**Who needs it and why**
- University marine-robotics teams want a vehicle for trying out their own navigation and control software.
- They order one at a time from a small workshop, and each team asks for different instruments.

**What it is**
- A torpedo-shaped autonomous underwater vehicle with a stern propeller and steering fins. It can also hover, and comes on a workshop stand.

**Performance**
- 50 m depth, IP68.
- 6 hours at 230 W, from a 48 V system that suits the teams' chargers.
- Cruise at 1.5 m/s.
- Hold place and heading against a cross-current of 0.3 m/s.
- Carry 5 kg of extra instruments in the dry.
- Trim for fresh water or the sea without opening a sealed space.

**Size and mass**
- No longer than 2.1 m, to fit the van.
- Passes an 800 mm door on its stand.
- No more than 130 kg with the stand.

**Handling loads**
- Hoist snatch: 1,500 N at each of two lifting points.
- A person's push: 100 N on the aerial's support or on a steering surface.
- Set down on the underside of its tail: 1,050 N.

**Safety and recovery**
- Surfaces by itself after a power failure, a leak or a software hang.
- A handler can stop all propulsion from outside.
- Aerial tip at least 350 mm above the water when afloat.

**Service**
- A battery or fuse can be changed with hand tools within an hour.

**Volume and price**
- 2 a year.
- Selling price about €60,000, of which tools and forms may take no more than €3,000.

# The design

**What the brief asks of the structure**

Fifty metres of water is 0.5 MPa. The other hard cases come from people: the hoist, a hand on a fin or the mast, and a tail set down on concrete. At two vehicles a year, stock sections and simple forms must do most of the work.

**Staying light enough to sink**

1. **Only the midbody is dry.** A fully dry hull looks simpler, but its straight part alone (1,288 mm long, 355.6 mm in diameter) displaces 128 litres. It would need 128 kg to submerge, which with the 17 kg stand breaks the 130 kg limit. So a 782 mm pressure tube carries everything, and bow and tail flood behind thin shells.

2. **The tube is 14 inch aluminium pipe with a 6.35 mm wall.** Taken over its full length, it buckles at about 3.6 MPa (2.42E(t/D)^2.5 / (0.92 × 2.14)), seven times the load. A rolled 3 mm wall would buckle near 0.55 MPa, with nothing left for out-of-roundness. A 12 inch pipe needs 161 mm more length for the same lift, which leaves 40 mm of the van's limit and a narrower deck.

3. **Flat end caps, 20 mm thick, close both ends.** Each has two O-rings in a 300 mm bore and twelve M6 bolts. Pressure seats the cap with 35 kN (0.5 MPa × π × 150²), so at depth the bolts have little to do. The plate's thickness also gives the connectors their thread.

**Hovering without spoiling the shape**

4. **Four tunnel thrusters, two across and two upright.** Outboard thrusters would snag and drag on a cruise. A 0.3 m/s cross-current pushes with about 37 N (½ × 1,000 × 0.3² × 0.68 m² × 1.2). Each thruster should give 37 N, so the side pair has twice what is needed. The side tunnels lie 462 mm either side of station 900, so they also turn the vehicle, and 22 mm below the axis, so they roll it little. The bow's side thruster sits to port and the stern's to starboard: with both to port the hull would list by an estimated 3°, and in the sea too few trim discs could be shifted to correct that. The stern one is the same unit turned end for end, so its command is reversed.

5. **One thruster design serves all four.** A 104 mm propeller runs in a 108.3 mm bore. Its blade sections are alike both ways, since it must push both ways. The frameless motor is rated at 0.54 N m against an estimated 0.5 N m, so no reducer is needed.

6. **The stern propeller is also driven directly.** Its motor gives 2.4 N m; at 1,400 rpm that is 352 W. A 6002 bearing takes thrust both ways and a 608 floats. Hull drag at 1.5 m/s is about 34 N (coefficient 0.3) and the mast adds 11 N. That is 67 W of useful work, or about 150 W at 45% efficiency.

**Steering, and surviving a hand on the fin**

7. **Four separate fin actuators.** Linking the rudders, and the planes, would save two servos, but the upper rudder is much larger than the lower, so it heels the hull as it turns. Separately driven planes can oppose that. Water load on a stalled fin is about 17 N acting 22 mm behind the shaft, or 0.4 N m; the servo sustains 1 N m.

8. **A pin stops the shaft.** A 100 N push 78 mm behind the shaft gives 7.8 N m, above the servo's 3.2 N m peak. A 4 mm cross pin then meets the case wall. It bends at about 745 MPa (390 N × 12 mm / 6.3 mm³), so it is hardened bearing steel.

9. **A fixed skid guards the lower rudder.** A full lower fin would meet the ground first. The short rudder swings inside a milled aluminium hook, 2.5 mm clear of it. The 1,050 N landing, taken at the skid's lowest point, bends the hook at about 85 MPa beside its foot (1,050 N × 69 mm / 850 mm³) and passes through bracket, stern frame and cap pillars, not through the rudder's bearings.

**Coming back**

10. **A 2.2 kg steel weight hangs on an electromagnet.** Loss of power drops it, and a watchdog does so 10 s after the controller's last pulse. Two leak probes let the controller drop it too. The hull then rises with 19 N plus its own reserve of about 9 N. A magnetic switch under the skin cuts the propulsion supply.

11. **The aerial stands in a slim mast**, its tip 411 mm above the hull's crown.

**Energy, wiring and trim**

12. **Two 48 V, 17.5 Ah packs hold 1,680 Wh**; six hours at 230 W takes 1,380 Wh. They sit on a rack bolted to the aft cap. Acetal runners carry it along two rails and keep metal off the sealing bores. A blind-mate plug meets its socket on the forward cap, so the bow stays shut. Motor drivers sit on the caps, which the sea cools. Wet cables end in plugs on the caps.

13. **Trim is in two steps.** Three 2.5 kg steel plates under the tray can slide or be left off for payload. Four bolts in the flooded ends take up to eight stainless discs each. Sea water adds about 24 N of lift; 24 more discs take away 27 N.

**Making it for two customers a year**

- Shells: 4 mm ASA sheet. The straight bow is rolled hot over a form; nose and tail are thermoformed over plugs. Laminate moulds would take too much of the €3,000.
- Tube: sawn pipe. The rings are turned and finished, then welded in by thin necks with the caps bolted in to keep them round.
- Frames: acetal, routed from plate; the rearmost is turned. They insulate thrusters and actuators from the hull, so each unit has its own zinc anode.
- Housings, caps and propellers: turned and milled 6061, anodised. Shafts: 316, with ground seats; the thrusters' seal tracks are hard chromed.
- Fins, pedestal and loom guides: printed PA12, without tools.
- Stand: welded steel tube with rubber-lined cradles.
- Bought: motors, servos, bearings, seals, connectors, batteries, drivers and sensors.

**Assembly**

1. Weld the stand. Weld rings, eyes and mast pad to the tube, coat it, and bond in the rails.
2. Fit out and bolt on the forward cap.
3. Build the rack on the aft cap, slide it home and bolt it. Test under vacuum.
4. Build five thrusters and four actuators, each tested through its own port.
5. Fit pillars and cable plugs to the caps, then screw on the bow and stern modules and lay the cables.
6. Fit the tail's foam, then shells, fins, skid, mast and drop weight. Trim in a tank.

For a fuse or a battery, remove four fin screws, one skid screw, sixteen shell screws, the aerial's plug and twelve cap bolts, then draw cap, stern and rack together. That opens the fuses on the deck. The batteries lie under the deck, so for one of them the deck's wiring to cap, packs and leak probes must be undone too, and so must its six screws and the pack's four.

**Check against the brief**

- Depth 50 m, IP68: to be tested. By calculation the tube has a margin of seven, and the caps see about 35 MPa away from their ports (1.24 × 0.5 × 150² / 20²).
- 6 h at 230 W: met with new packs, 7.3 h of stored energy; it holds until age and cold have taken 18% of that (1 − 1,380 / 1,680).
- Teams' chargers: open. The port charges the 48 V packs at up to 5 A; the teams must be asked for their chargers' plug, current and end voltage.
- 1.5 m/s: to be tested; tunnel mouths add drag not counted above.
- Cross-current: to be tested; calculated margin 2.
- Payload 5 kg: weight met with two ballast plates off, level trim missed. The free 380 mm under the tray is centred 300 mm aft of the plates, which tips the hull by 15 N m (49 N × 0.3 m); moving the four aft discs forward gives back only 6 N m. Fixing holes must also be drilled for each instrument. Before release the payload's place must move forward, its centre at most 120 mm aft of the plates' (6 N m / 49 N), so that those four discs level it in fresh water. Behind the 180 mm long plate that stays, that leaves only 60 mm of length (2 × (120 − 90)), so the instruments must reach under it; their room among the ballast screws there, and the balance in the sea, where free disc places run short, have to be worked out.
- Fresh and sea trim: fresh water to be tested in a tank. In the sea the weight is met by calculation, with about 30 of the 32 disc places full (8 + 24 N / 1.1 N). Level trim there is to be tested: the side thrusters leave no list for the discs to take out (1.5° to port less 1.5° to starboard), but the two free places allow little other correction.
- Length: met, 1,900 of 2,100 mm. Door: met, 648 of 800 mm, over the fins.
- Mass: met at an estimated 115 kg, or 118 kg with every trim disc on (24 × 0.13 kg more), against 130 kg; to be weighed.
- Hoist: eye met, about 78 MPa in bending at its crown (1,500 N × 27.5 mm / π / 169 mm³), where 6061-T6 yields at 240 MPa; welds to be tested.
- Push on a fin, 20 mm below its tip: shaft met, about 130 MPa at the screw hole (11,200 N mm / 85 mm³) against 205 MPa for annealed 316; nylon (about 27 MPa in the lower rudder's short socket), and the two screws that hold each actuator to the acetal frame, to be tested.
- Push on the mast: base met, 160 of 240 MPa at the stud's neck (100 N × 377 mm / 236 mm³); laminate tube and nylon pedestal to be tested.
- Landing: skid met, 85 of 240 MPa; its bracket and the acetal frame to be tested.
- Surfacing and outside stop: to be tested.
- Aerial: 411 mm above the crown; waterline to be tested.
- Service within an hour: to be tested; doubtful for a battery, since the wired deck must come off first. Unless a timed change stays within the hour, its leads to the cap must be lengthened before release, so that it can be laid aside still wired; where their slack can lie clear of the sealing bores has to be worked out.
- Price: not costed, nor are the forms and plugs against their €3,000; both need quotes before release. Stock pipe, formed sheet, printed fins, standard servos and the shared thruster serve it.

Neither of the changes named above for release is in the model yet: it still has the payload's place too far aft and the deck's leads not lengthened.

Weak spots still open: the lower rudder gives only about an eighth of the upper one's force, so turning and heel at cruise are to be tested. The lower bow shell has a 2 mm web between two openings, the tunnel's mouth and the drop weight's hole. It could break in handling, so the two must be cut into one or moved apart before release; the model doesn't show that yet.

design.py (build123d, millimetres) builds the pieces and their assembly, and ends with product, the parts list, where each made piece names the folder of its shop programs. Its other words: bodies: what moves as one, the first standing still; joins: how the copies of a body hold; joints: a tree, each at 0 in the pose drawn; cables: drawn only; order: each copy with the way it comes from, and how far; show: about six seconds of the product at work; yearly: how many are made in a year; spec: the ratings, loads, sizes and flows of such a product; drives: what moves each axis; balances: it walks, flies, swims or balances; tolerances: datums, sizes and fits that matter, by piece. Part 1 of 4:

FILE: design.py
import math

from build123d import *

# Hull stations: x runs aft from the nose tip, y and z from the hull's axis.

# Hull
AXIS_Z = 700  # height of the axis over the floor
HULL_R, PIPE_WALL = 177.8, 6.35  # 14 inch pipe, schedule 10
SKIN, SEAM = 4, 1
NOSE_LEN, NOSE_SEAM = 152, 142
TUBE_X, TUBE_LEN, WELD_GAP = 509, 782, 6  # the shells end clear of the rings' 4 mm fillet welds
TUBE_END = TUBE_X + TUBE_LEN
BOW_END, TAIL_START = TUBE_X - WELD_GAP, TUBE_END + WELD_GAP
TAIL_X, TAIL_RADIUS, TAIL_END = 1440, 505, 1789
SHELL_ANGLES = (12, 60, 120, 168)  # screws round each half shell, from the seam
NOSE_ROW, TAIL_ROW = 7.5, 10.5  # screws from the nose seam, and from the tail frame's forward face
CHIN_X, CHIN_ANGLE, CHIN_CORNER = 258, 16, 20  # the chin panel's seam: its aft end, and how far under the horizontal seam it runs
LAP_W, LAP_T, LAP_ARC, LAP_ANGLE, LAP_ROW = 30, 8, 40, 45, 8  # strips that carry the panel's aft edge
TAB_X, TAB, TAB_GLUE = 1600, (8, 28, 1.6), 0.2  # a tab across each of the tail's seams keeps the shells' edges in line
VENT_D, NOSE_VENT_X, BOW_VENT_XS, TAIL_VENT_XS = 8, 120, (335, 385, 480), (1456, 1696)  # air leaves each flooded bay at its crown

# Eyes, pedestal and mast
EYE_XS, EYE_D, EYE_BORE, EYE_T, EYE_Z, EYE_FOOT, EYE_ROUND = (662, 1115), 66, 44, 11, 36, 44, 4
PAD_X, PAD_L, PAD_W, PAD_TOP, PAD_CORNER = 1219, 134, 76, 191, 8
PEDESTAL_W, PEDESTAL_H, PEDESTAL_WALL, PEDESTAL_ROOF, PEDESTAL_SEAT, PEDESTAL_SCREWS = 72, 28, 4, 7.5, 8, (112, 50)  # inside
MAST_D, MAST_WALL, MAST_TOP, MAST_FOOT_D, MAST_FOOT_H, MAST_CAP_H, MAST_SPIGOT = 22, 2, 620, 38, 44, 12, 20
MAST_STUD, MAST_STUD_LEN, MAST_RELIEF, ANTENNA_Z, ANTENNA_D, ANTENNA_LEN, PEDESTAL_VENT = 16, 27.5, 3, 30, 8, 340, 6  # stud, antenna and vent
MAST_LEAD_Z, MAST_LEAD_D, MAST_WINDOW = 10, 6, (12, 7)  # the lead leaves the antenna's butt by a bore, and bends aft in a window that is then potted
MAST_Z = PAD_TOP + PEDESTAL_H
MAST_LEN = MAST_TOP - MAST_Z - MAST_FOOT_H - MAST_CAP_H
GROMMET_X, GROMMET_HOLE, LEAD_SLOT = 1338, 10, 5  # the shell lifts off past the antenna's lead by a slot
HAND_HOLE_X, HAND_HOLE = 1368, 110  # under the tail, for the charging plug

# End rings and caps; z runs outward from a cap's outer face
CAP_RECESS, CAP_D, CAP_FLANGE, CAP_PLATE, CAP_SPIGOT, CAP_HOLLOW = 5, 334, 12, 20, 30, 260
RING_BORE, RING_LEN, RING_RAMP, CAP_PCD, CAP_JACKS = 300, 50, (2.5, 7), 318, 3  # the rings are finished before they are welded in by their thin necks
CAP_BOLT_ANGLES = (-79, -56, -34, 17, 46, 75)  # on each side, from the horizontal: none lies behind a side tunnel, and a cap fits one way only
RING_D, RING_PILOT, RING_RELIEF = 342.3, 20, 337  # the pilot is turned 0.6 under the pipe's bore as measured, and the rest clears any pipe
LEDGE, LEDGE_BORE, SPIGOT_PLAY = 12, 335, 0.4  # the rings' ledge takes the weld and carries the shells' ends
CAP_CORD, CAP_GROOVE_D, CAP_GROOVE_W, CAP_GROOVES = 5.3, 291.4, 7, (21, 33)  # ISO 3601 piston grooves
FORE_X, AFT_X = TUBE_X + CAP_RECESS, TUBE_END - CAP_RECESS
TOP_PORTS = [(y, 108) for y in (-35, 0, 35)]
LOW_PORTS = [(y, -104) for y in (-45, 0, 45)]
FORE_LOW_PORTS = [(y, LOW_PORTS[0][1]) for y in (-51, -17, 17, 51)]
SERVO_PORTS = [(y, 70) for y in (-45, -15, 15, 45)]
SWITCH_PORTS, ANODE_AT, RELIEF_PORT = [(y, 62) for y in (-70, 70)], (110, 58), (-105, 55)
PORT_D, POWER_PORT_D, POWER_PORT = 12, 16, LOW_PORTS[0]  # M12 x 1.5, and M16 x 1.5 for the main motor
PLUG_TAIL, SOCKET_STEM = 62, 26
FORE_DRIVERS, AFT_DRIVERS, DRIVER_Z, DRIVER = (-25, 25), (-50, 0, 50), -15, (58, 40, 14)
SHUNT, SHUNT_Y = (58, 30, 14), -95

# Tunnels, frames and pillars
TUNNEL_D, TUNNEL_WALL, TUNNEL_GAP, SIDE_Z = 114.3, 3, 0.8, -22  # 4 inch pipe
BOW_LIFT_X, BOW_SIDE_X, STERN_SIDE_X, STERN_LIFT_X = 228, 438, 1362, 1602
LUG_REACH, LUG_W, LUG_H, LUG_T, LUG_PITCH = 71, 92, 30, 12.7, 70
SIDE_LUGS, LIFT_LUGS = 33, 75  # lugs from the hull's axis
SIDE_SEAT, LIFT_SEAT, LEAD_OUT, LEAD_HOLE = 53, -35, 53, 24  # thruster along its tunnel
FRAME_T, NOSE_FRAME_T, NOSE_RECESS_D, FRAME_PLAY = 15, 30, 312, 0.3  # frames
BOW_FRAME_X, STERN_FRAME_X = BOW_SIDE_X - LUG_REACH - FRAME_T, STERN_SIDE_X + LUG_REACH
NOSE_FRAME_X, TAIL_FRAME_X = BOW_LIFT_X - LUG_REACH - NOSE_FRAME_T, STERN_LIFT_X + LUG_REACH
CAP_PILLARS, BAY_PILLARS, FOAM_PILLAR, PILLAR_AF, PILLAR_STUD = (170, 200), (140, 124), (92, 66), 15.875, 11  # pitches in y and z, and where the bow's upper pillars stand
STUD_D, STUD_RELIEF = 8, (6.3, 2)  # the cap pillars' M8 studs take a landing on the skid
WINDOW, WINDOWS, FLOOD_D, FLOOD_AT = (34, 44), (102, 216), 44, (122, 52)
SERVO_WAY, SERVO_WAY_Z, TAIL_FLOOD_D, TAIL_FLOOD_Y = (46, 90), 12, 36, 78
KEY_WAY = 16  # a long key reaches the bow frame's four screws through nose frame and foam, so the bow comes off whole
CAP_PILLAR = STERN_FRAME_X - AFT_X
BOW_PILLAR = BOW_FRAME_X - NOSE_FRAME_X - NOSE_FRAME_T
TAIL_PILLAR = TAIL_FRAME_X - STERN_FRAME_X - FRAME_T

# Foam, trim weights, bow sensors and drop weight
FOAM_Y, FOAM_GAP, FOAM_HOLE, FOAM_SLOT, FOAM_SLOT_DEEP, BOW_FOAM_Z, TAIL_FOAM_ZS, FOAM_PLAY = 61, 2, 20, 20, 23, 30, (-35, -20), 0.1
BOW_FOAM_LEN, TAIL_FOAM_LEN, BOW_FOAMS = 64.9, 70.3, 3  # the bow's blocks are nipped between its frames
TRIM_AT, TRIM_D, TRIM_T, TRIM_DISCS, TRIM_BOLT = (112, -54), 58, 6.35, 2, 80  # each bolt takes up to eight discs, of 1.1 N each in water
BRACKET_T, BRACKET_R, BRACKET_W, BRACKET_LEG, BRACKET_SHELF, BRACKET_OUT, BRACKET_SCREW, BRACKET_PITCH = 3.04, 4, 52, 34, 54, 34, 24, 30
MAGNET_Z, MAGNET_D, MAGNET_H, WEIGHT_D, WEIGHT_LEN = -24, 50, 27, 55, 124
GUIDE_Z, GUIDE_H, GUIDE_W, GUIDE_BORE, GUIDE_WALL, GUIDE_CORNER, GUIDE_SCREWS, GUIDE_SCREW_Z = -168, 98, 79.5, 58, 3, 2, (60, 66), -112
KEEPER_D, KEEPER_GRIP, KEEPER_HOLE, KEEPER_OUT, KEEPER_Z, KEEPER_PLAY = 8, 80, 8.2, 24.5, -152, 0.2  # detent pin, drawn out before a dive
WEIGHT_WAIST, WEIGHT_GROOVE, WEIGHT_TAPER = 40, 9, 10
SHIM_T, EJECTOR, EJECTOR_WELL = 0.15, (10, 0.8, 16, 24), 11  # the shim breaks the magnet's remanence; the spring (outside, wire, fitted and free length) pushes the weight off with 6 N
KEEPER_SLOT, KEEPER_SLOT_Y = (40, 55, 10), 78  # in the skin to starboard, for a finger in the pin's ring
ALTIMETER_Z, ALTIMETER_D, ALTIMETER_H, SENSOR_STEM = -126, 46, 40, 16
SONAR_D, SONAR_LEN, SONAR_PITCH = 76, 120, 40
COMPASS, COMPASS_Z = (36, 30, 18), 132  # high in the nose, far from packs, power leads and ballast
SWITCH, SWITCH_R, SWITCH_ANGLES = (30, 16, 12), 160, (36, 144)  # stop and power switch, worked by a magnet through the skin

# Tunnel thruster
POD_D, POD_LEN, POD_NOSE_D, POD_PCD, POD_FLANGE, POD_SPIGOT, POD_LEAD = 63, 64, 34, 56.5, 10, 9, 16
POD_MOTOR = (50, 18, 35, 26, 4)  # frameless motor: outside, stack, stator bore, rotor bore, end winding
POD_STATOR_Z, POD_REAR_Z, POD_FRONT_Z, POD_SHAFT_END, POD_PIN_Z, POD_HUB_Z = 18, 4, 44, 84, 70, 66
POD_REAR, POD_FRONT, POD_TRACK_D, POD_TRACK_Z, POD_RELIEF = (8, 16, 5), (12, 28, 8), 10, 53, (23, 1.5)  # bearings 688 and 6001; the 6001 passes clear over the seal's track
VANE_W, VANE_ANGLES, VANE_D = 9, (90, 210, 330), TUNNEL_D - 2 * TUNNEL_WALL - 0.5  # the tips are turned 0.5 under the welded tunnel's bore as measured
ANODE_D, ANODE_H, ANODE_SEAT, POD_ANODE_Y, MAIN_ANODE_X, LID_ANODE_X = 25, 10, 4, -11, 19, 29  # the frames insulate each thruster and actuator, so each has an anode of its own
END_FLOAT, SEAL_D, SEAL_W, CORD, CORD_GROOVE, CORD_DEEP, PENETRATOR_TAIL, PENETRATOR_STEM, PENETRATOR_THREAD = 0.2, 22, 7, 2, 2.65, 1.6, 22, 8, 11
POD_HUB_BORE, SEAL_LEAD, PIN_SINK = 9, 2, 1  # beyond its seal each shaft tapers down, so that the lip passes clear of holes and flats
TEST_D, TEST_LEN, POD_TEST_AT = 5, 8, (17, 3)  # each sealed housing has an M5 port for a vacuum test, shut by a sealing screw

# Main thruster, likewise
MAIN_X, MAIN_D, MAIN_CAN, MAIN_CONE, NECK_D, MAIN_LEN, MAIN_PCD, MAIN_SPIGOT = 1710, 100, 54, 18, 63, 132, 92.5, 10
MAIN_MOTOR = (85, 23, 63, 51, 5.5)
MAIN_STATOR_Z, MAIN_REAR_Z, MAIN_FRONT_Z, MAIN_SHAFT_END, MAIN_PIN_Z, MAIN_HUB_Z = 24, 3, 115, 168, 145, 141
MAIN_REAR, MAIN_FRONT, MAIN_TRACK_D, MAIN_TRACK_Z = (8, 22, 7), (15, 32, 9), 12, 127.5  # bearings 608 and 6002
MAIN_STAND, MAIN_FLANGE, MAIN_FOOT_D, MAIN_FOOT_PCD, MAIN_LEAD = MAIN_X - TAIL_FRAME_X - FRAME_T, 8, 82, 66, 32
MAIN_LEAD_WAY, MAIN_ANODE_WAY = 34, 28  # in the tail frame
MAIN_HUB_BORE, MAIN_TEST_Z, MAIN_TEST_WELL = 11, 97, (11, 6)  # the test port lies sunk in the neck's underside
PLATE_D, PLATE_T, PLATE_PCD = 66, 7, 50

# Propellers: hub diameter and length, blade plane, diameter, pitch; then radius, chord and thickness of the sections
BLADES, ROOT_FILLET = 4, 3.5
MAIN_PROP = (40, 34, 17, 160, 140)
MAIN_BLADE = [(14, 19, 7.5), (30, 28, 6), (48, 40, 4.8), (66, 42, 3.8), (81, 26, 3)]
POD_PROP = (32, 30, 15, 104, 81)  # in its tunnel it gives 37 N for 0.5 N m at 2100 rpm
POD_BLADE = [(11, 15, 5.5), (22, 21, 4.8), (33, 31, 4), (44, 38, 3.4), (53, 36, 3)]
MAIN_PROP_SEAT, POD_PROP_SEAT, SCREW_WELL = 39, 24, 9.5  # the hub screw's head, from the hub's base
CONE_LEN, CONE_TIP_D, HUB_PLAY, PIN_SLOT, PIN_PLAY = 15, 14, 0.06, 22, 0.2  # the hubs' play leaves room for anodising
CONE_PILOT, POD_BORE_LEN = MAIN_HUB_Z + MAIN_PROP[1] - MAIN_SHAFT_END, POD_SHAFT_END - POD_HUB_Z  # hub screws clamp on the shafts' ends, not on the pins

# Fins and their actuators; z runs outward along the shaft from the hull's axis, x aft
FIN_X, FIN_RANGE, FIN_GAP = 1480, 30, 2.5
FIN_ROOT, FIN_TIP = (160, -55, 60, 19), (324, -13, 88, 11)  # z, leading edge, trailing edge, thickness
STUB = ((-36, 181), (15, 205), (65, 178))  # the lower rudder's edge: forward, lowest and aft point
SKID = ((-81, 176), (-56, 193), (-20, 216), (18, 227), (52, 215), (76, 184))  # its edge runs on into the skin as a ramp
STUB_T, SKID_T, SKID_EDGE, SKID_ROUND, SKID_TIP_X = 17, 19, 1.5, 3.3, 72  # the skid stands still on the stern frame, and the lower rudder swings inside it
SKID_FOOT_Z, SKID_SCREW_X, SKID_SEAT, SKID_WELL, SKID_PLAY = 163, -71, 8, 14, 0.1  # its foot reaches through the skin
SKID_HEEL = STERN_FRAME_X - FIN_X
SKID_FOOT = SKID_HEEL - SKID[0][0]
FORK_W, FORK_LEG, FORK_ZS, FORK_ROUND, FORK_BOLT_ZS = 74, (14, 16), (70, 145, 168), 7, (77, 156)  # the skid's bracket; its top, crotch and sole lie so far under the axis
FIN_SHAFT_D, FIN_SHAFT_END, STUB_SHAFT_END, CENTRE_D = 10, 240, 198, 3
FIN_TRACK_D, FIN_SEAL_D, FIN_TRACK_END, FIN_COLLAR_D = 14, 24, 176, 17.462  # the collar is bright bar as drawn
TANG_D, TANG_FLATS, TANG_Z, FIN_SOCKET_PLAY = 12.5, 9, FIN_TRACK_END + SEAL_LEAD, 0.3  # two flats carry the fin's torque along its whole socket
FIN_SCREW_Z, FIN_SCREW_SEAT = 192, 8.3
CASE_X, CASE_L, CASE_W, CASE_Z, CASE_TOP, CASE_FLOOR, CASE_CORNER = 10, 84, 44, 60, 134, 7, 5  # actuators
POCKET_L, POCKET_W, POCKET_R, CASE_GROOVE, LID_SCREWS, CASE_LEAD = 60, 26, 6.5, 3.5, (73, 33), 25
CASE_MOUNTS, CASE_TEST_AT = ((16, 80), (-16, 110)), (24, 92)
LID_T, BOSS_D, BOSS_TOP, FIN_BEARING, FIN_BEARING_ZS = 12, 30, 176, (15, 24, 5), (137, 161)  # bearings 6802; the boss lies flush in the skin
FIN_RELIEF, FIN_WEB_BORE, BORE_CLIP, BORE_CLIP_GROOVE = (21, 0.8), 16, 1.2, (1.3, 0.6)  # DIN 472
STANDOFF_LEN, SERVO_EAR, SERVO_MID, SERVO_HOLES, SPLINE_D, SPLINE_TEETH, SPLINE_PLAY = 25, 2.5, 10.1, (49.5, 10), 5.9, 25, 0.02  # standard servo, 25T spline
SERVO_Z = CASE_TOP - STANDOFF_LEN - SERVO_EAR
COUPLING_D, COUPLING_Z, COUPLING_LEN, COUPLING_PLAY, SPLINE_LEN = 16, SERVO_Z + 12.1, 13.5, 0.03, 3.5
STOP_D, STOP_LEN, STOP_Z = 4, 28, SERVO_Z + 21  # the pin takes a hand's push on the fin's trailing edge to the case

# Rack
DISC_D, DISC_BORE, DISC_SLOT, DISC_PCD, DISC_SCREWS, DISC_LEAD, PROBE_AT = 299, 210, (110, 248), 275, 6, 2, (34, -132)
ROD, ROD_LEN, LOW_RODS, TOP_RODS = 19.05, 655, (86, -86), (116, 35)
ROD_END = AFT_X - CAP_FLANGE - CAP_SPIGOT - FRAME_T
ROD_X = ROD_END - ROD_LEN
RUNNER_H, RUNNER_R, RUNNER_SEAT, RUNNER_WELL, RUNNER_END, RUNNER_SCREW_XS = 21.6, 4, 12, 11.5, 1, (-215, 15, 245)  # the runners reach as far from the axis as the discs
SLIDE, SLIDE_ANGLE, SLIDE_END = 20.637, 39, 0.5  # rails that bridge the tube from one ring's bore to the other's
SLIDE_X = FORE_X + CAP_FLANGE + RING_LEN + SLIDE_END
SLIDE_LEN = FORE_X + AFT_X - 2 * SLIDE_X
TRAY_X, TRAY_LEN, TRAY_W, TRAY_T, DECK_W, DECK_T, TRAY_SCREW_XS = 880, 610, 196, 7.94, 254, 4.76, (-160, 160)
TRAY_Z, DECK_Z = LOW_RODS[1] + ROD / 2, TOP_RODS[1] + ROD / 2
DECK_TOP, DECK_SCREW_XS, DECK_HOLE = DECK_Z + DECK_T, (-285, 0, 285), 20
PACK, PACK_XS, PACK_PITCH, PACK_FLANGE, PACK_LEAD = (290, 150, 92), (-152, 152), 230, 4, 125
BALLAST, BALLAST_X, BALLAST_PLATES, BALLAST_PITCH, TRIM_SLOT = (180, 146, 12.7), -189, 3, (100, 100), (47, 7)  # it slides 20 each way to balance a payload
BALLAST_SCREW, BALLAST_SINK = 60, 13.7  # the screws hang from the tray as studs, so any number of plates is clamped and nothing reaches the pack
BOARD, BOARD_CORNER, BOARD_HOLES, BOARD_LIFT, POWER_AT, INTERFACE_AT, BATTERY_AT = (130, 84, 1.6), 3, (120, 74), 10, (1100, -58), (1100, 58), (850, 62)
COMPUTER, RADIO, IMU, CONVERTER, CONTACTOR, RESERVE = (116, 80, 40), (80, 54, 22), (58, 42, 24), (84, 60, 25), (46, 46, 52), (76, 40, 22)
COMPUTER_AT, RADIO_AT, IMU_AT, HOTEL_AT, SERVO_SUPPLY_AT, CONTACTOR_AT = (700, 66), (740, -66), (640, -72), (865, -62), (975, 62), (980, -62)
RESERVE_AT = (760, -6)
RACK_PLUG, RACK_SOCKET, RACK_PLUG_X, PLUG_NOSE, SOCKET_DEEP = (70, 30, 22), (70, 30, 32), 592, (60, 14, 21), 12  # they mate as the rack slides home, 2 short of the socket's floor
LOOM_XS, LOOM_Z, LOOM_WINDOW, LOOM_WALL, LOOM_T, LOOM_SLIT, LOOM_FOOT = (680, 950), 113, (34, 22), 4, 8, 4, (18, 14)  # guides hold the long cables over the deck's middle
EAR, EAR_T, HEADER_H = 12, 3, 6  # mounting ears and sockets of the bought units
BATTERY_PLUGS = {"charge": (-42, 33), "fore pack": (-8, 33), "aft pack": (26, 33), "bus": (54, -8), "fore heat": (-22, -34), "aft heat": (-9, -34), "monitor": (24, -34)}
POWER_PLUGS = {"servo supply": (-42, 33), "bow lift": (-26, 33), "bow side": (-10, 33), "stern side": (6, 33), "stern lift": (22, 33), "main": (42, 33),
               "battery": (-40, -33), "hotel": (-16, -33), "coil feed": (34, -35), "coil": (46, -35), "contactor": (52, -2)}
INTERFACE_PLUGS = {"hotel": (-44, 34), "servo supply": (-24, 34), "upper rudder": (-4, 34), "port plane": (11, 34), "lower rudder": (26, 34), "starboard plane": (41, 34),
                   "computer": (-40, -34), "bow lift": (-19, -34), "bow side": (-4, -34), "stern side": (11, -34), "stern lift": (26, -34), "main": (41, -34),
                   "coil": (-57, 22), "switch": (-57, 10), "magnet": (-57, -2), "depth": (-57, -18), "fore leak": (57, 10), "aft leak": (57, -10), "monitor": (57, 24)}

# Stand
POST, POST_WALL, POST_R, POST_TOP, POST_XS, FOOT_T = 34.925, 2, 3, 756, (552, 1218), 4
RAIL_H, RAIL_Z, LOW_RAIL_Z = 44.45, 512, 70
LINER_T, LINER_ARC, CRADLE_T, CRADLE_W = 4, 150, 3.04, 34
POST_IN = HULL_R + LINER_T + CRADLE_T
POST_Y, CROSS_Z = POST_IN + POST / 2, AXIS_Z - POST_IN - POST / 2
RAIL_LEN = POST_XS[1] - POST_XS[0] - POST
BRACE, BRACE_WALL, BRACE_R, BRACE_ANGLE, BRACE_Y = 19.05, 1.5, 2, 32, 25
BRACE_LEN = (POST_IN - BRACE_Y) / math.sin(math.radians(BRACE_ANGLE))
STRAP_X, STRAP_W, STRAP_T = 717, 18, 3

# Metric threads: pitch, clearance hole, and a cap screw's head and key
PITCH = {3: 0.5, 4: 0.7, 5: 0.8, 6: 1, 8: 1.25, 10: 1.5, 12: 1.5, 16: 2}
CLEAR = {3: 3.4, 4: 4.5, 5: 5.5, 6: 6.6, 8: 9, 10: 11}
HEAD = {3: (5.5, 2.5), 4: (7, 3), 5: (8.5, 4), 6: (10, 5), 8: (13, 6)}
WASHER, NUT_H = {5: (10, 1), 6: (12, 1.6)}, {6: 7, 8: 9.2, 10: 11.4, 16: 19.6}
BOLT_THREAD, STUD_THREAD, RIM_THREAD, LONG_THREAD, SHORT_THREAD, SMALL_THREAD = 15.5, 13, 13, 10.5, 9.5, 7.5  # depths of blind threads
# The shafts' bearing seats are ground to k5 and the housings' bored to H7, where the rings slide in; both are drawn at the bearings' size
PIN_D, MAIN_PIN_D, TIGHT = 3, 4, 0.02  # cross pins, and what is taken off their bores
SUNK_D, SUNK_LOW = 9.2, 0.12  # countersink for ISO 10642 M4, and how low the head lies in it
UP = (Align.CENTER, Align.CENTER, Align.MIN)
FLIP = Rot(180, 0, 0)


# Places

def toward(point, way):
    return Location(Plane(origin=point, z_dir=way))


def station(x, way=1):
    """Across the hull at x: z along the hull (aft, or forward if way is -1), y up."""
    return Location(Plane(origin=(x, 0, 0), x_dir=(0, way, 0), z_dir=(way, 0, 0)))


def corners(pitch, z=0, x=0):
    return [Pos(x + a * pitch[0] / 2, b * pitch[1] / 2, z) for a in (-1, 1) for b in (-1, 1)]


def circle_of(count, diameter, z=0, first=0):
    return [Rot(0, 0, first + 360 * k / count) * Pos(diameter / 2, 0, z) for k in range(count)]


def flipped(places):
    return [place * FLIP for place in places]


def lifted(places, rise):
    return [place * Pos(0, 0, rise) for place in places]


def skin_radius(x, inset=0):
    if x < NOSE_LEN:
        return (HULL_R - inset) * math.sqrt(1 - ((NOSE_LEN - x) / (NOSE_LEN - inset)) ** 2)
    return HULL_R - TAIL_RADIUS + math.sqrt((TAIL_RADIUS - inset) ** 2 - max(x - TAIL_X, 0) ** 2)


def skin_row(x, inset, angles):
    """Places square to the skin, on the lines through its inner face at x."""
    r, slope = skin_radius(x, SKIN), (skin_radius(x + 0.01, SKIN) - skin_radius(x - 0.01, SKIN)) / 0.02
    return [Rot(a, 0, 0) * toward((x, r, 0), (-slope, 1, 0)) * Pos(0, 0, SKIN - inset) for a in angles]


ALL_ROUND = SHELL_ANGLES + tuple(a + 180 for a in SHELL_ANGLES)
NOSE_ROWS = (NOSE_SEAM - NOSE_ROW,)
BOW_ROWS = (NOSE_SEAM + NOSE_ROW, BOW_FRAME_X + FRAME_T / 2)
TAIL_ROWS = (STERN_FRAME_X + FRAME_T / 2, TAIL_FRAME_X + TAIL_ROW)


def shell_holes(rows, angles=SHELL_ANGLES):
    return [place for x in rows for place in skin_row(x, 0, angles)]


def rim_holes(frame_x, *rows):
    return [station(frame_x).inverse() * place for x in rows for place in skin_row(x, SKIN + FRAME_PLAY, ALL_ROUND)]


CAP_BOLTS = [Rot(0, 0, angle) * Pos(CAP_PCD / 2, 0) for a in CAP_BOLT_ANGLES for angle in (a, 180 - a)]
JACK_HOLES = circle_of(CAP_JACKS, CAP_PCD, first=30)
DISC_BOLTS = circle_of(DISC_SCREWS, DISC_PCD, first=30)
ROD_BOLTS = [Pos(side * y, z) for y, z in (LOW_RODS, TOP_RODS) for side in (-1, 1)]
SIDE_LUG_BOLTS = [Pos(0, SIDE_Z) * p for p in corners((2 * SIDE_LUGS, LUG_PITCH))]
BOW_PILLARS = [Pos(side * y, z) for side in (-1, 1) for y, z in ((BAY_PILLARS[0] / 2, -BAY_PILLARS[1] / 2), FOAM_PILLAR)]
FLOODS, TRIM_BOLTS = [[Pos(side * y, z) for side in (-1, 1)] for y, z in (FLOOD_AT, TRIM_AT)]
GUIDE_BOLTS = [Pos(0, GUIDE_SCREW_Z) * p for p in corners(GUIDE_SCREWS)]
LIFT_LUG_BOLTS = corners((LUG_PITCH, 2 * LIFT_LUGS))
BRACKET_BOLTS = [Pos(side * BRACKET_PITCH / 2, z + BRACKET_SCREW) for z in (MAGNET_Z, ALTIMETER_Z) for side in (-1, 1)]
SONAR_BOLTS = circle_of(2, SONAR_PITCH)
ACTUATOR_BOLTS = [Rot(0, 0, 90 * k) * Pos(y, z) for k in range(4) for y, z in CASE_MOUNTS]
FORK_BOLTS = [Pos(side * (FORK_W - FORK_LEG[0]) / 2, -z) for z in FORK_BOLT_ZS for side in (-1, 1)]
CASE_BOLTS = [toward((CASE_X - CASE_L / 2, y, z), (-1, 0, 0)) for y, z in CASE_MOUNTS]
LID_BOLTS = corners(LID_SCREWS, CASE_TOP, CASE_X)
SERVO_BOLTS = corners(SERVO_HOLES, CASE_TOP, SERVO_MID)
POD_BOLTS = circle_of(3, POD_PCD, first=30)
MAIN_BOLTS, FOOT_BOLTS = circle_of(4, MAIN_PCD), circle_of(4, MAIN_FOOT_PCD, first=45)
PLATE_BOLTS = circle_of(4, PLATE_PCD, first=45)
PEDESTAL_BOLTS = corners(PEDESTAL_SCREWS)
TRAY_BOLTS = [Pos(x, side * LOW_RODS[0]) for x in TRAY_SCREW_XS for side in (-1, 1)]
PACK_BOLTS = [p for x in PACK_XS for p in corners((PACK_PITCH, 2 * LOW_RODS[0]), x=x)]
RUNNER_BOLTS = [Pos(x, side * LOW_RODS[0]) for x in RUNNER_SCREW_XS for side in (-1, 1)]
DECK_BOLTS = [Pos(x, side * TOP_RODS[0]) for x in DECK_SCREW_XS for side in (-1, 1)]
BALLAST_BOLTS = corners(BALLAST_PITCH, x=BALLAST_X)
BOARD_POSTS = [Pos(x - TRAY_X, y) * p for x, y in (POWER_AT, INTERFACE_AT, BATTERY_AT) for p in corners(BOARD_HOLES)]
PACK_HOLES = [Pos(PACK_XS[0] + PACK_LEAD, 0), Pos(PACK_XS[1] - PACK_LEAD, 0)]
UNITS = [(COMPUTER, COMPUTER_AT), (RADIO, RADIO_AT), (IMU, IMU_AT), (CONVERTER, HOTEL_AT), (CONVERTER, SERVO_SUPPLY_AT), (CONTACTOR, CONTACTOR_AT),
         (RESERVE, RESERVE_AT), *[(LOOM_FOOT, (x, 0)) for x in LOOM_XS]]


def ear_holes(size):
    return circle_of(2, size[0] + EAR)


def vane_holes(diameter, z):
    return [Rot(0, 0, a) * toward((diameter / 2, 0, z), (1, 0, 0)) for a in VANE_ANGLES]


def driver_places(ys):
    return [Pos(y, DRIVER_Z, -CAP_PLATE) * Rot(0, 0, 90) * FLIP for y in ys]


def lug_holes():
    return [toward((LUG_REACH, side * LUG_PITCH / 2, LUG_T / 2), (1, 0, 0)) for side in (-1, 1)]


def rod_holes(bolts):
    return [Pos(TRAY_X + p.position.X - ROD_X, 0, ROD / 2) for p in bolts if p.position.Y > 0]


SWITCH_PLACES = [Rot(0, 0, angle) * Pos(SWITCH_R, 0) * Rot(0, 0, 90) for angle in SWITCH_ANGLES]
SWITCH_BOLTS = [place * p for place in SWITCH_PLACES for p in ear_holes(SWITCH)]
UNIT_BOLTS = [Pos(x - TRAY_X, y) * p for size, (x, y) in UNITS for p in ear_holes(size)]
PLUG_PLACE, COMPASS_PLACE = Pos(RACK_PLUG_X - TRAY_X, 0) * Rot(0, 0, 90), Pos(0, COMPASS_Z)
PLUG_BOLTS, COMPASS_BOLTS = [[place * p for p in ear_holes(size)] for place, size in ((PLUG_PLACE, RACK_PLUG), (COMPASS_PLACE, COMPASS))]
ROD_ENDS = [toward((0, 0, 0), (-1, 0, 0)), toward((ROD_LEN, 0, 0), (1, 0, 0))]
FIN_SCREW = toward((0, -FIN_SCREW_SEAT, FIN_SCREW_Z), (0, -1, 0))
SKID_SCREW = Pos(SKID_SCREW_X, 0, SKID_FOOT_Z + SKID_SEAT)


# Sketches and holes that many pieces share

def half(*points):
    """Half the section of a round piece, as radius and z."""
    with BuildSketch(Plane.XZ) as section:
        Polygon(*points, align=None)
    return section.sketch


def groove(d, z, width, deep):
    return half((d / 2 - deep, z), (d / 2 + 1, z), (d / 2 + 1, z + width), (d / 2 - deep, z + width))


def plain(d, depth):
    with BuildPart() as hole:
        revolve(half((0, 1), (d / 2, 1), (d / 2, -depth), (0, -depth)), Axis.Z)
    return hole.part


def tapped(d, depth):
    """A blind thread, drilled two pitches deeper."""
    core, floor = (d - PITCH[d]) / 2, depth + 2 * PITCH[d]
    with BuildPart() as hole:
        revolve(half((0, 1), (d / 2, 1), (d / 2, -depth), (core, -depth), (core, -floor), (0, -floor - 0.6 * core)), Axis.Z)
    return hole.part


def sunk(depth, d=CLEAR[4], mouth=SUNK_D):
    with BuildPart() as hole:
        revolve(half((0, 3), (mouth / 2, 3), (mouth / 2, 0), (d / 2, (d - mouth) / 2), (d / 2, -depth), (0, -depth)), Axis.Z)
    return hole.part


def drill(hole, places):
    with Locations(*places):
        add(hole, mode=Mode.SUBTRACT)


def through(d, places, thickness):
    """Holes through a plate that stands on z = 0."""
    drill(plain(d, thickness + 1), lifted(places, thickness))


def test_port(place, depth):
    drill(plain(TEST_D, SHORT_THREAD), [place])  # M5
    drill(plain(TEST_D - PITCH[TEST_D], depth), [place])


# Skin

def nose_section(inset):
    """The nose, as radius and height over the seam."""
    with BuildSketch(Plane.XZ) as section:
        with Locations((0, NOSE_SEAM - NOSE_LEN)):
            Ellipse(HULL_R - inset, NOSE_LEN - inset)
        Rectangle(2 * HULL_R, 2 * NOSE_LEN, align=(Align.MIN, Align.MIN), mode=Mode.INTERSECT)
    return section.sketch


NOSE_CAP_AT = station(NOSE_SEAM - SEAM / 2, -1)
NOSE_VENTS = [NOSE_CAP_AT.inverse() * p for p in skin_row(NOSE_VENT_X, 0, (90, 270))]  # the lower one drains


def make_nose_cap():
    with BuildPart() as cap:
        revolve(nose_section(0), Axis.Z)
        revolve(nose_section(SKIN), Axis.Z, mode=Mode.SUBTRACT)
        drill(sunk(SKIN + 1), [NOSE_CAP_AT.inverse() * p for p in shell_holes(NOSE_ROWS, ALL_ROUND)])
        drill(plain(VENT_D, SKIN + 1), NOSE_VENTS)
    return cap.part


def tail_section(inset, start, end):
    with BuildSketch() as section:
        with BuildLine():
            tip = (end, skin_radius(end, inset))
            Polyline(tip, (end, 0), (start, 0), (start, HULL_R - inset), (TAIL_X, HULL_R - inset))
            RadiusArc((TAIL_X, HULL_R - inset), tip, TAIL_RADIUS - inset)
        make_face()
    return section.sketch


MOUTH_D = TUNNEL_D + 2 * TUNNEL_GAP
SHAFT_HOLE = BOSS_D + 2
DROP_X, ALTIMETER_X = BOW_FRAME_X - BRACKET_OUT, BOW_FRAME_X + FRAME_T + BRACKET_OUT
BOW_OPENINGS = {1: [(BOW_LIFT_X, MOUTH_D), *[(x, VENT_D) for x in BOW_VENT_XS]],
                -1: [(BOW_LIFT_X, MOUTH_D), (DROP_X, GUIDE_BORE + 2), (ALTIMETER_X, ALTIMETER_D + 4)]}  # underside
TAIL_OPENINGS = {1: [(STERN_LIFT_X, MOUTH_D), (FIN_X, SHAFT_HOLE), (GROMMET_X, GROMMET_HOLE), *[(x, VENT_D) for x in TAIL_VENT_XS]],
                 -1: [(STERN_LIFT_X, MOUTH_D), (FIN_X, SHAFT_HOLE), (HAND_HOLE_X, HAND_HOLE), *[(x, VENT_D) for x in TAIL_VENT_XS]]}


def side_notch(x, side):
    """The mouth of a side tunnel. In a lower shell it runs straight to the seam, so that the shell passes the tunnel."""
    with BuildSketch(Plane.XZ) as notch:
        with Locations((x, side * SIDE_Z)):
            Circle(MOUTH_D / 2)
            Rectangle(MOUTH_D, MOUTH_D, align=(Align.CENTER, Align.MAX))
    return notch.sketch


def bow_shell(side):
    """The upper (1) or lower (-1) half, each lying on its seam."""
    with BuildPart() as shell:
        with BuildSketch(Plane.YZ.offset(NOSE_SEAM + SEAM / 2)):
            Circle(HULL_R)
            Circle(HULL_R - SKIN, mode=Mode.SUBTRACT)
        extrude(amount=BOW_END - NOSE_SEAM - SEAM / 2)
        split(bisect_by=Plane.XY.offset(SEAM / 2))
        extrude(side_notch(BOW_SIDE_X, side), 2 * HULL_R, both=True, mode=Mode.SUBTRACT)
        for x, d in BOW_OPENINGS[side]:
            drill(plain(d, 100), [Pos(x, 0, HULL_R)])
        drill(sunk(SKIN + 1), shell_holes(BOW_ROWS))
    return shell.part


def tail_shell(side):
    with BuildPart() as shell:
        revolve(tail_section(0, TAIL_START, TAIL_END), Axis.X, 180)
        revolve(tail_section(SKIN, TUBE_END, TAIL_END + 1), Axis.X, 180, mode=Mode.SUBTRACT)
        split(bisect_by=Plane.XY.offset(SEAM / 2))
        extrude(side_notch(STERN_SIDE_X, side), 2 * HULL_R, both=True, mode=Mode.SUBTRACT)
        with Locations((FIN_X, 0, 0)):
            Cylinder(SHAFT_HOLE / 2, 3 * HULL_R, rotation=(90, 0, 0), mode=Mode.SUBTRACT)  # for the planes' bosses
        for x, d in TAIL_OPENINGS[side]:
            drill(plain(d, 100), [Pos(x, 0, HULL_R)])
        drill(sunk(SKIN + 1), shell_holes(TAIL_ROWS))
    return shell.part


def make_upper_bow_shell():
    return bow_shell(1)


def chin_sector(grow):
    """What the chin panel's seam runs round, in the lower bow shell as that lies on its seam."""
    angle = math.radians(CHIN_ANGLE) - grow / (HULL_R - SKIN / 2)
    edges = [(side * r * math.cos(angle), r * math.sin(angle)) for side, r in ((-1, 2 * HULL_R), (-1, HULL_R / 2), (1, HULL_R / 2), (1, 2 * HULL_R))]
    with BuildPart() as sector:
        with BuildSketch(Plane.YZ.offset(CHIN_X + grow)):
            Polygon(*edges, (0, 2 * HULL_R), align=None)
        extrude(amount=-CHIN_X)
        fillet(sector.edges().filter_by(Plane.YZ).group_by(Axis.X)[-1].group_by(Axis.Z)[1], CHIN_CORNER + grow)
    return sector.part


def keeper_slot():
    with BuildSketch(Plane.XY.offset(HULL_R / 2)) as slot:
        with Locations((DROP_X - KEEPER_OUT, -KEEPER_SLOT_Y)):
            RectangleRounded(*KEEPER_SLOT)
    return slot.sketch


def make_lower_bow_shell():
    with BuildPart() as shell:
        add(bow_shell(-1))
        add(chin_sector(SEAM / 2), mode=Mode.SUBTRACT)
        extrude(keeper_slot(), HULL_R, mode=Mode.SUBTRACT)
    return shell.part


LAP_ANGLES = (LAP_ANGLE, 180 - LAP_ANGLE)


def make_chin_panel():
    with BuildPart() as panel:
        add(bow_shell(-1))
        add(chin_sector(-SEAM / 2), mode=Mode.INTERSECT)
        drill(sunk(SKIN + 1), shell_holes([CHIN_X - LAP_ROW], LAP_ANGLES))
    return panel.part


LAP_HOLE = Pos(-LAP_ROW, 0, SKIN - HULL_R) * FLIP


def make_chin_lap():
    with BuildPart() as lap:
        add(band(HULL_R - SKIN - LAP_T, LAP_T, LAP_ARC, LAP_W))
        drill(plain(4, LAP_T + 1), [LAP_HOLE])  # M4
    return lap.part


def make_upper_tail_shell():
    with BuildPart() as shell:
        add(tail_shell(1))
        with Locations((GROMMET_X, 0, HULL_R)):
            Box(GROMMET_X - TUBE_END, LEAD_SLOT, 4 * SKIN, align=(Align.MAX, Align.CENTER, Align.CENTER), mode=Mode.SUBTRACT)
    return shell.part


def skid_notch():
    """From the hand hole aft, round the skid's foot."""
    with BuildSketch(Plane.XY.offset(HULL_R / 2)) as notch:
        with Locations((STERN_FRAME_X + 3, 0)):
            RectangleRounded(SKID_FOOT, SKID_T + 2 * SEAM, SKID_ROUND, align=(Align.MAX, Align.CENTER))
    return notch.sketch


def make_lower_tail_shell():
    with BuildPart() as shell:
        add(tail_shell(-1))
        extrude(skid_notch(), HULL_R, mode=Mode.SUBTRACT)
    return shell.part


TAB_SLOPE = math.degrees(math.asin((TAB_X - TAIL_X) / TAIL_RADIUS))


def make_seam_tab():
    """Its curved half is bonded on the lower shell, and the upper shell slides in behind its straight half; x points out of the skin, y up."""
    (width, length, thickness), radius = TAB, skin_radius(TAB_X) / math.cos(math.radians(TAB_SLOPE))
    with BuildPart() as tab:
        with BuildSketch():
            with Locations((-radius, 0)):
                Circle(radius + thickness)
                Circle(radius, mode=Mode.SUBTRACT)
            Rectangle(length, length / 2, align=(Align.CENTER, Align.MAX), mode=Mode.INTERSECT)
            Rectangle(thickness, length / 2, align=(Align.MIN, Align.MIN))
        extrude(amount=width / 2, both=True)
        chamfer(tab.edges().filter_by(Axis.Z).group_by(Axis.Y)[-1].sort_by(Axis.X)[0], thickness / 2)
    return tab.part


# Pressure housing

def make_pressure_tube():
    with BuildPart() as tube:
        with BuildSketch():
            Circle(HULL_R)
            Circle(HULL_R - PIPE_WALL, mode=Mode.SUBTRACT)
        extrude(amount=TUBE_LEN)
    return tube.part


RING_STOP = CAP_RECESS + CAP_FLANGE  # where the pipe's end meets the ledge
RING_TOP = RING_STOP + LEDGE


RING_LEAD = (1.3, 4)  # 18 degrees, for the O-rings


def make_end_ring():
    inner, outer, relief, well, ledge = RING_BORE / 2, RING_D / 2, RING_RELIEF / 2, LEDGE_BORE / 2, HULL_R - SKIN - FRAME_PLAY
    pilot, (ramp, ramp_len) = RING_STOP - RING_PILOT, RING_RAMP  # the rack rides up the ramp from its rails
    with BuildPart() as ring:
        revolve(half((inner + RING_LEAD[0], 0), (well, 0), (well, RING_TOP - 1), (well + 1, RING_TOP), (ledge - 0.5, RING_TOP), (ledge, RING_TOP - 0.5), (ledge, RING_STOP), (outer, RING_STOP),
                     (outer, pilot), (relief, pilot - 6), (relief, 1 - RING_LEN), (relief - 1, -RING_LEN), (inner + ramp, -RING_LEN), (inner, ramp_len - RING_LEN), (inner, -RING_LEAD[1])), Axis.Z)
        drill(tapped(6, BOLT_THREAD), CAP_BOLTS)
    return ring.part


def cap_ports(fore):
    return [Pos(*p) for p in TOP_PORTS + (FORE_LOW_PORTS + SWITCH_PORTS if fore else LOW_PORTS + SERVO_PORTS) + [RELIEF_PORT]]


SOCKET_PLACE, SHUNT_PLACE = Pos(0, DECK_TOP + RACK_PLUG[2] / 2, -CAP_PLATE) * FLIP, driver_places([SHUNT_Y])[0]


def cap_unit_holes(fore):
    drivers = [place * p for place in driver_places(FORE_DRIVERS if fore else AFT_DRIVERS) for p in ear_holes(DRIVER)]
    place, size = (SOCKET_PLACE, RACK_SOCKET) if fore else (SHUNT_PLACE, SHUNT)
    return drivers + [place * p for p in ear_holes(size)]


CAP_DISC_HOLES = flipped(lifted(DISC_BOLTS, -CAP_FLANGE - CAP_SPIGOT))


def end_cap(fore):
    flange, spigot, hollow, end = CAP_D / 2, (RING_BORE - SPIGOT_PLAY) / 2, CAP_HOLLOW / 2, -CAP_FLANGE - CAP_SPIGOT
    with BuildPart() as cap:
        revolve(half((0, 0), (flange - 1, 0), (flange, -1), (flange, -CAP_FLANGE), (spigot, -CAP_FLANGE), (spigot, end + 2), (spigot - 0.7, end),
                     (hollow + 1, end), (hollow, end + 1), (hollow, -CAP_PLATE), (0, -CAP_PLATE)), Axis.Z)
        for z in CAP_GROOVES:
            revolve(groove(RING_BORE, -z - CAP_GROOVE_W / 2, CAP_GROOVE_W, (RING_BORE - CAP_GROOVE_D) / 2), Axis.Z, mode=Mode.SUBTRACT)
        drill(plain(CLEAR[6], CAP_FLANGE + 1), CAP_BOLTS)
        drill(plain(6, CAP_FLANGE + 1), JACK_HOLES)  # M6: screws in these jack the cap out of its ring
        drill(plain(PORT_D, CAP_PLATE + 1), cap_ports(fore))
        drill(tapped(STUD_D, STUD_THREAD), corners(CAP_PILLARS))
        drill(tapped(6, STUD_THREAD), [Pos(*ANODE_AT)])
        drill(tapped(4, SHORT_THREAD), cap_unit_holes(fore))
        if not fore:
            drill(plain(POWER_PORT_D, CAP_PLATE + 1), [Pos(*POWER_PORT)])
            drill(tapped(6, BOLT_THREAD), CAP_DISC_HOLES)
    return cap.part


def make_fore_cap():
    return end_cap(True)


def make_aft_cap():
    return end_cap(False)


def eye_outline():
    with BuildSketch() as outline:
        with Locations((0, EYE_Z)):
            Circle(EYE_D / 2)
        Rectangle(EYE_FOOT, EYE_Z, align=(Align.CENTER, Align.MIN))
        fillet(outline.vertices().filter_by_position(Axis.Y, 1, EYE_Z - 1), 12)
    return outline.sketch


def make_lifting_eye():
    with BuildPart() as eye:
        extrude(eye_outline(), EYE_T)
        drill(plain(EYE_BORE, EYE_T + 1), [Pos(0, EYE_Z, EYE_T)])
        fillet([e for e in eye.edges().filter_by(Plane.XY) if e.bounding_box().max.Y > 0.1], EYE_ROUND)
    return eye.part


def make_mast_pad():
    """Its top lies on z = 0."""
    with BuildPart() as pad:
        with BuildSketch():
            RectangleRounded(PAD_L, PAD_W, PAD_CORNER)
        extrude(amount=-PAD_W / 2)
        with Locations((0, 0, -PAD_TOP)):
            Cylinder(HULL_R, 2 * PAD_L, rotation=(0, 90, 0), mode=Mode.SUBTRACT)
        drill(tapped(4, SHORT_THREAD), PEDESTAL_BOLTS)
    return pad.part


def make_pedestal():
    length = PAD_L - PAD_W + PEDESTAL_W
    with BuildPart() as box:
        with BuildSketch():
            RectangleRounded(length, PEDESTAL_W, PAD_CORNER - 2)
        extrude(amount=PEDESTAL_H)
        fillet(box.edges().group_by(Axis.Z)[-1], 1.5)
        with BuildSketch():
            RectangleRounded(length - 2 * PEDESTAL_WALL, PEDESTAL_W - 2 * PEDESTAL_WALL, 3)
            with Locations(*PEDESTAL_BOLTS):
                RectangleRounded(16, 18, 4, mode=Mode.SUBTRACT)
        extrude(amount=PEDESTAL_H - PEDESTAL_ROOF, mode=Mode.SUBTRACT)
        through(CLEAR[4], PEDESTAL_BOLTS, PEDESTAL_H)
        drill(plain(8, PEDESTAL_H - PEDESTAL_SEAT), lifted(PEDESTAL_BOLTS, PEDESTAL_H))
        through(MAST_STUD + 0.6, [Pos()], PEDESTAL_H)
        with Locations((length / 2, 0, 0)):
            Box(3 * PEDESTAL_WALL, 10, 3, align=UP, mode=Mode.SUBTRACT)  # flooding notch
        drill(plain(PEDESTAL_VENT, PEDESTAL_WALL + 1), [toward((length / 2, 0, PEDESTAL_H - PEDESTAL_ROOF - PEDESTAL_VENT / 3), (1, 0, 0))])
    return box.part


def mast_window():
    with BuildSketch(Plane.YZ.offset(-MAST_WINDOW[1] / 2)) as window:
        with Locations((0, MAST_LEAD_Z + MAST_WINDOW[0] / 2)):
            SlotCenterToCenter(*MAST_WINDOW, rotation=90)
    return window.sketch


def make_mast_base():
    foot, stud, spigot, top = MAST_FOOT_D / 2, MAST_STUD / 2, MAST_D / 2 - MAST_WALL - 0.05, MAST_FOOT_H + MAST_SPIGOT
    with BuildPart() as base:
        revolve(half((0, -MAST_STUD_LEN), (stud - 1.3, -MAST_STUD_LEN), (stud, 1.3 - MAST_STUD_LEN), (stud, -MAST_RELIEF), (stud - 1.3, -MAST_RELIEF),
                     (stud - 1.3, 0), (foot, 0), (foot, 6), (MAST_D / 2, MAST_FOOT_H), (spigot, MAST_FOOT_H), (spigot, top - 1), (spigot - 1, top), (0, top)), Axis.Z)
        drill(plain(ANTENNA_D + 0.1, top - ANTENNA_Z), [Pos(0, 0, top)])
        drill(plain(MAST_LEAD_D, ANTENNA_Z - MAST_LEAD_Z - MAST_WINDOW[0]), [Pos(0, 0, ANTENNA_Z)])
        extrude(mast_window(), MAST_FOOT_D, mode=Mode.SUBTRACT)
    return base.part


def make_mast_tube():
    with BuildPart() as tube:
        with BuildSketch():
            Circle(MAST_D / 2)
            Circle(MAST_D / 2 - MAST_WALL, mode=Mode.SUBTRACT)
        extrude(amount=MAST_LEN)
    return tube.part


def make_mast_cap():
    spigot = MAST_D / 2 - MAST_WALL - 0.05
    with BuildPart() as cap:
        revolve(half((0, -MAST_CAP_H), (spigot - 1, -MAST_CAP_H), (spigot, 1 - MAST_CAP_H), (spigot, 0), (MAST_D / 2, 0), (MAST_D / 2, MAST_CAP_H), (0, MAST_CAP_H)), Axis.Z)
        fillet(cap.edges().group_by(Axis.Z)[-1], 8)
    return cap.part


# Frames and pillars

def frame_section(x, thickness):
    """A disc whose rim follows the inside of the skin."""
    rim = [(skin_radius(x + z, SKIN + FRAME_PLAY), z) for z in (0, thickness / 2, thickness)]
    with BuildSketch(Plane.XZ) as section:
        with BuildLine():
            Polyline(rim[2], (0, thickness), (0, 0), rim[0])
            ThreePointArc(*rim)
        make_face()
    return section.sketch

def windows():
    with BuildSketch() as openings:
        with Locations(*corners(WINDOWS)):
            RectangleRounded(*WINDOW, 8)
        with Locations(*FLOODS):
            Circle(FLOOD_D / 2)
    return openings.sketch


def make_nose_frame():
    with BuildPart() as frame:
        revolve(frame_section(NOSE_FRAME_X, NOSE_FRAME_T), Axis.Z)
        drill(plain(NOSE_RECESS_D, NOSE_FRAME_T - FRAME_T), [FLIP])
        extrude(windows(), NOSE_FRAME_T, mode=Mode.SUBTRACT)
        through(CLEAR[6], BOW_PILLARS + LIFT_LUG_BOLTS + SONAR_BOLTS, NOSE_FRAME_T)
        through(KEY_WAY, corners(CAP_PILLARS), NOSE_FRAME_T)
        through(8, TRIM_BOLTS, NOSE_FRAME_T)  # M8
        through(4, COMPASS_BOLTS, NOSE_FRAME_T)  # M4
        drill(tapped(4, RIM_THREAD), rim_holes(NOSE_FRAME_X, NOSE_ROWS[0], BOW_ROWS[0]))
    return frame.part


def make_bow_frame():
    with BuildPart() as frame:
        Cylinder(HULL_R - SKIN - FRAME_PLAY, FRAME_T, align=UP)
        extrude(windows(), FRAME_T, mode=Mode.SUBTRACT)
        through(CLEAR[6], corners(CAP_PILLARS) + BOW_PILLARS + SIDE_LUG_BOLTS + GUIDE_BOLTS, FRAME_T)
        through(6, BRACKET_BOLTS, FRAME_T)  # M6
        through(4, SWITCH_BOLTS, FRAME_T)  # M4
        drill(tapped(4, RIM_THREAD), rim_holes(BOW_FRAME_X, BOW_ROWS[1]))
    return frame.part


def make_stern_frame():
    with BuildPart() as frame:
        Cylinder(HULL_R - SKIN - FRAME_PLAY, FRAME_T, align=UP)
        extrude(windows(), FRAME_T, mode=Mode.SUBTRACT)
        with BuildSketch():
            with Locations((0, SERVO_WAY_Z)):
                RectangleRounded(*SERVO_WAY, 8)
        extrude(amount=FRAME_T, mode=Mode.SUBTRACT)
        through(CLEAR[6], corners(CAP_PILLARS) + corners(BAY_PILLARS) + SIDE_LUG_BOLTS + FORK_BOLTS, FRAME_T)
        through(CLEAR[5], ACTUATOR_BOLTS, FRAME_T)
        through(8, TRIM_BOLTS, FRAME_T)  # M8
        drill(tapped(4, RIM_THREAD), rim_holes(STERN_FRAME_X, TAIL_ROWS[0]))
    return frame.part


def make_tail_frame():
    with BuildPart() as frame:
        revolve(frame_section(TAIL_FRAME_X, FRAME_T), Axis.Z)
        through(MAIN_LEAD_WAY, [Pos(-MAIN_LEAD, 0)], FRAME_T)
        through(MAIN_ANODE_WAY, [Pos(MAIN_ANODE_X, 0)], FRAME_T)
        through(TAIL_FLOOD_D, circle_of(2, 2 * TAIL_FLOOD_Y), FRAME_T)
        through(CLEAR[6], corners(BAY_PILLARS) + LIFT_LUG_BOLTS + FOOT_BOLTS, FRAME_T)
        drill(tapped(4, RIM_THREAD), rim_holes(TAIL_FRAME_X, TAIL_ROWS[1]))
    return frame.part


def pillar(length, stud):
    with BuildPart() as bar:
        with BuildSketch():
            RegularPolygon(PILLAR_AF / 2, 6, major_radius=False)
        extrude(amount=length)
        drill(tapped(6, BOLT_THREAD), [Pos(0, 0, length)] if stud else [Pos(0, 0, length), FLIP])
        if stud:
            r, neck, relief = STUD_D / 2, STUD_RELIEF[0] / 2, STUD_RELIEF[1]
            revolve(half((0, 0), (neck, 0), (neck, -relief), (r, -relief), (r, r - neck - stud), (neck, -stud), (0, -stud)), Axis.Z)
    return bar.part


def make_cap_pillar():
    return pillar(CAP_PILLAR, PILLAR_STUD)


def make_bow_pillar():
    return pillar(BOW_PILLAR, 0)


def make_tail_pillar():
    return pillar(TAIL_PILLAR, 0)


BOW_FOAM_XS = [NOSE_FRAME_X + NOSE_FRAME_T + FOAM_PLAY + k * (BOW_FOAM_LEN + FOAM_PLAY) for k in range(BOW_FOAMS)]
TAIL_FOAM_XS = [TAIL_FRAME_X - k * (TAIL_FOAM_LEN + FOAM_PLAY) for k in (2, 1)]


def foam_block(x, length, low):
    """Fills the room outboard of a vertical tunnel, from x aft."""
    with BuildPart() as block:
        with BuildSketch():
            Circle(skin_radius(x + length, SKIN + FOAM_GAP))
            with Locations((FOAM_Y, low)):
                Rectangle(HULL_R, 2 * HULL_R, align=(Align.MIN, Align.MIN), mode=Mode.INTERSECT)
        extrude(amount=length)
    return block.part


def make_bow_foam():
    with BuildPart() as block:  # threaded on the upper pillar; the second hole passes a frame screw and its key
        add(foam_block(BOW_FOAM_XS[0], BOW_FOAM_LEN, BOW_FOAM_Z))
        through(FOAM_HOLE, [Pos(*FOAM_PILLAR), corners(CAP_PILLARS)[-1]], BOW_FOAM_LEN)
    return block.part


def tail_foam(x, low):
    with BuildPart() as block:  # it hangs by a slot on the upper pillar
        add(foam_block(x, TAIL_FOAM_LEN, low))
        with BuildSketch():
            with Locations((FOAM_Y, BAY_PILLARS[1] / 2)):
                SlotOverall(2 * FOAM_SLOT_DEEP, FOAM_SLOT)
        extrude(amount=TAIL_FOAM_LEN, mode=Mode.SUBTRACT)
    return block.part


def make_large_tail_foam():
    return tail_foam(TAIL_FOAM_XS[0], TAIL_FOAM_ZS[0])


def make_small_tail_foam():
    return tail_foam(TAIL_FOAM_XS[1], TAIL_FOAM_ZS[1])


def make_trim_disc():
    with BuildPart() as disc:
        Cylinder(TRIM_D / 2, TRIM_T, align=UP)
        through(CLEAR[8], [Pos()], TRIM_T)
    return disc.part


BRACKET_FOOT_HOLES = [toward((side * BRACKET_PITCH / 2, BRACKET_T, BRACKET_SCREW), (0, 1, 0)) for side in (-1, 1)]


def make_sensor_bracket():
    """The leg's back lies on y = 0, the shelf's underside on z = 0."""
    with BuildPart() as bracket:
        with BuildSketch(Plane.YZ) as side:
            Polygon((0, 0), (BRACKET_SHELF, 0), (BRACKET_SHELF, BRACKET_T), (BRACKET_T, BRACKET_T), (BRACKET_T, BRACKET_LEG), (0, BRACKET_LEG), align=None)
            fillet(side.vertices().sort_by_distance((BRACKET_T, BRACKET_T, 0))[0], BRACKET_R)
            fillet(side.vertices().sort_by_distance((0, 0, 0))[0], BRACKET_R + BRACKET_T)
        extrude(amount=BRACKET_W / 2, both=True)
        through(CLEAR[10], [Pos(0, BRACKET_OUT)], BRACKET_T)
        drill(plain(CLEAR[6], BRACKET_T + 1), BRACKET_FOOT_HOLES)
    return bracket.part


WEIGHT_Z = MAGNET_Z - MAGNET_H - SHIM_T - WEIGHT_LEN
WEIGHT_GROOVE_Z = KEEPER_Z + KEEPER_D / 2 + KEEPER_PLAY - WEIGHT_GROOVE - WEIGHT_Z


def make_drop_weight():
    """Its groove takes the keeper pin whichever way it is turned."""
    r = WEIGHT_D / 2
    with BuildPart() as weight:
        revolve(half((0, 0), (r - 2, 0), (r, 2), (r, WEIGHT_LEN - WEIGHT_TAPER), (MAGNET_D / 2, WEIGHT_LEN), (0, WEIGHT_LEN)), Axis.Z)
        revolve(groove(WEIGHT_D, WEIGHT_GROOVE_Z, WEIGHT_GROOVE, (WEIGHT_D - WEIGHT_WAIST) / 2), Axis.Z, mode=Mode.SUBTRACT)
        drill(plain(EJECTOR_WELL, EJECTOR[2]), [Pos(0, 0, WEIGHT_LEN)])
    return weight.part


def make_magnet_shim():
    with BuildPart() as shim:
        Cylinder(MAGNET_D / 2 - 1, SHIM_T, align=UP)
    return shim.part


def make_ejector_spring():
    outside, wire, fitted, _ = EJECTOR
    with BuildPart() as spring:
        Cylinder(outside / 2, fitted, align=UP)
        through(outside - 2 * wire, [Pos()], fitted)
    return spring.part


GUIDE_HOLES = [toward((BRACKET_OUT, p.position.X, p.position.Y - GUIDE_Z), (1, 0, 0)) for p in GUIDE_BOLTS]
KEEPER_SEAT = Pos(-KEEPER_OUT, GUIDE_W / 2, KEEPER_Z - GUIDE_Z) * Rot(-90, 0, 0)


def make_weight_guide():
    """It stands about the weight's axis, with its back on the bow frame."""
    with BuildPart() as guide:
        with BuildSketch() as outline:
            with Locations((BRACKET_OUT, 0)):
                Rectangle(BRACKET_OUT + GUIDE_BORE / 2 + GUIDE_WALL, GUIDE_W, align=(Align.MAX, Align.CENTER))
            fillet(outline.vertices().group_by(Axis.X)[0], GUIDE_CORNER)
            Circle(GUIDE_BORE / 2, mode=Mode.SUBTRACT)
        extrude(amount=GUIDE_H)
        chamfer(guide.edges().filter_by(GeomType.CIRCLE).group_by(SortBy.RADIUS)[-1], 1)
        drill(tapped(6, BOLT_THREAD), GUIDE_HOLES)
        drill(plain(KEEPER_HOLE, GUIDE_W + 1), [KEEPER_SEAT])
    return guide.part


# Tunnels: z along the tunnel, x aft (forward in the stern's side tunnel, which is turned end for end)

def mouth_points(x):
    """Three points of the skin across the upper mouth of a vertical tunnel, as x and z."""
    r = TUNNEL_D / 2
    return [(-r, skin_radius(x - r)), (0, math.sqrt(skin_radius(x) ** 2 - r**2)), (r, skin_radius(x + r))]
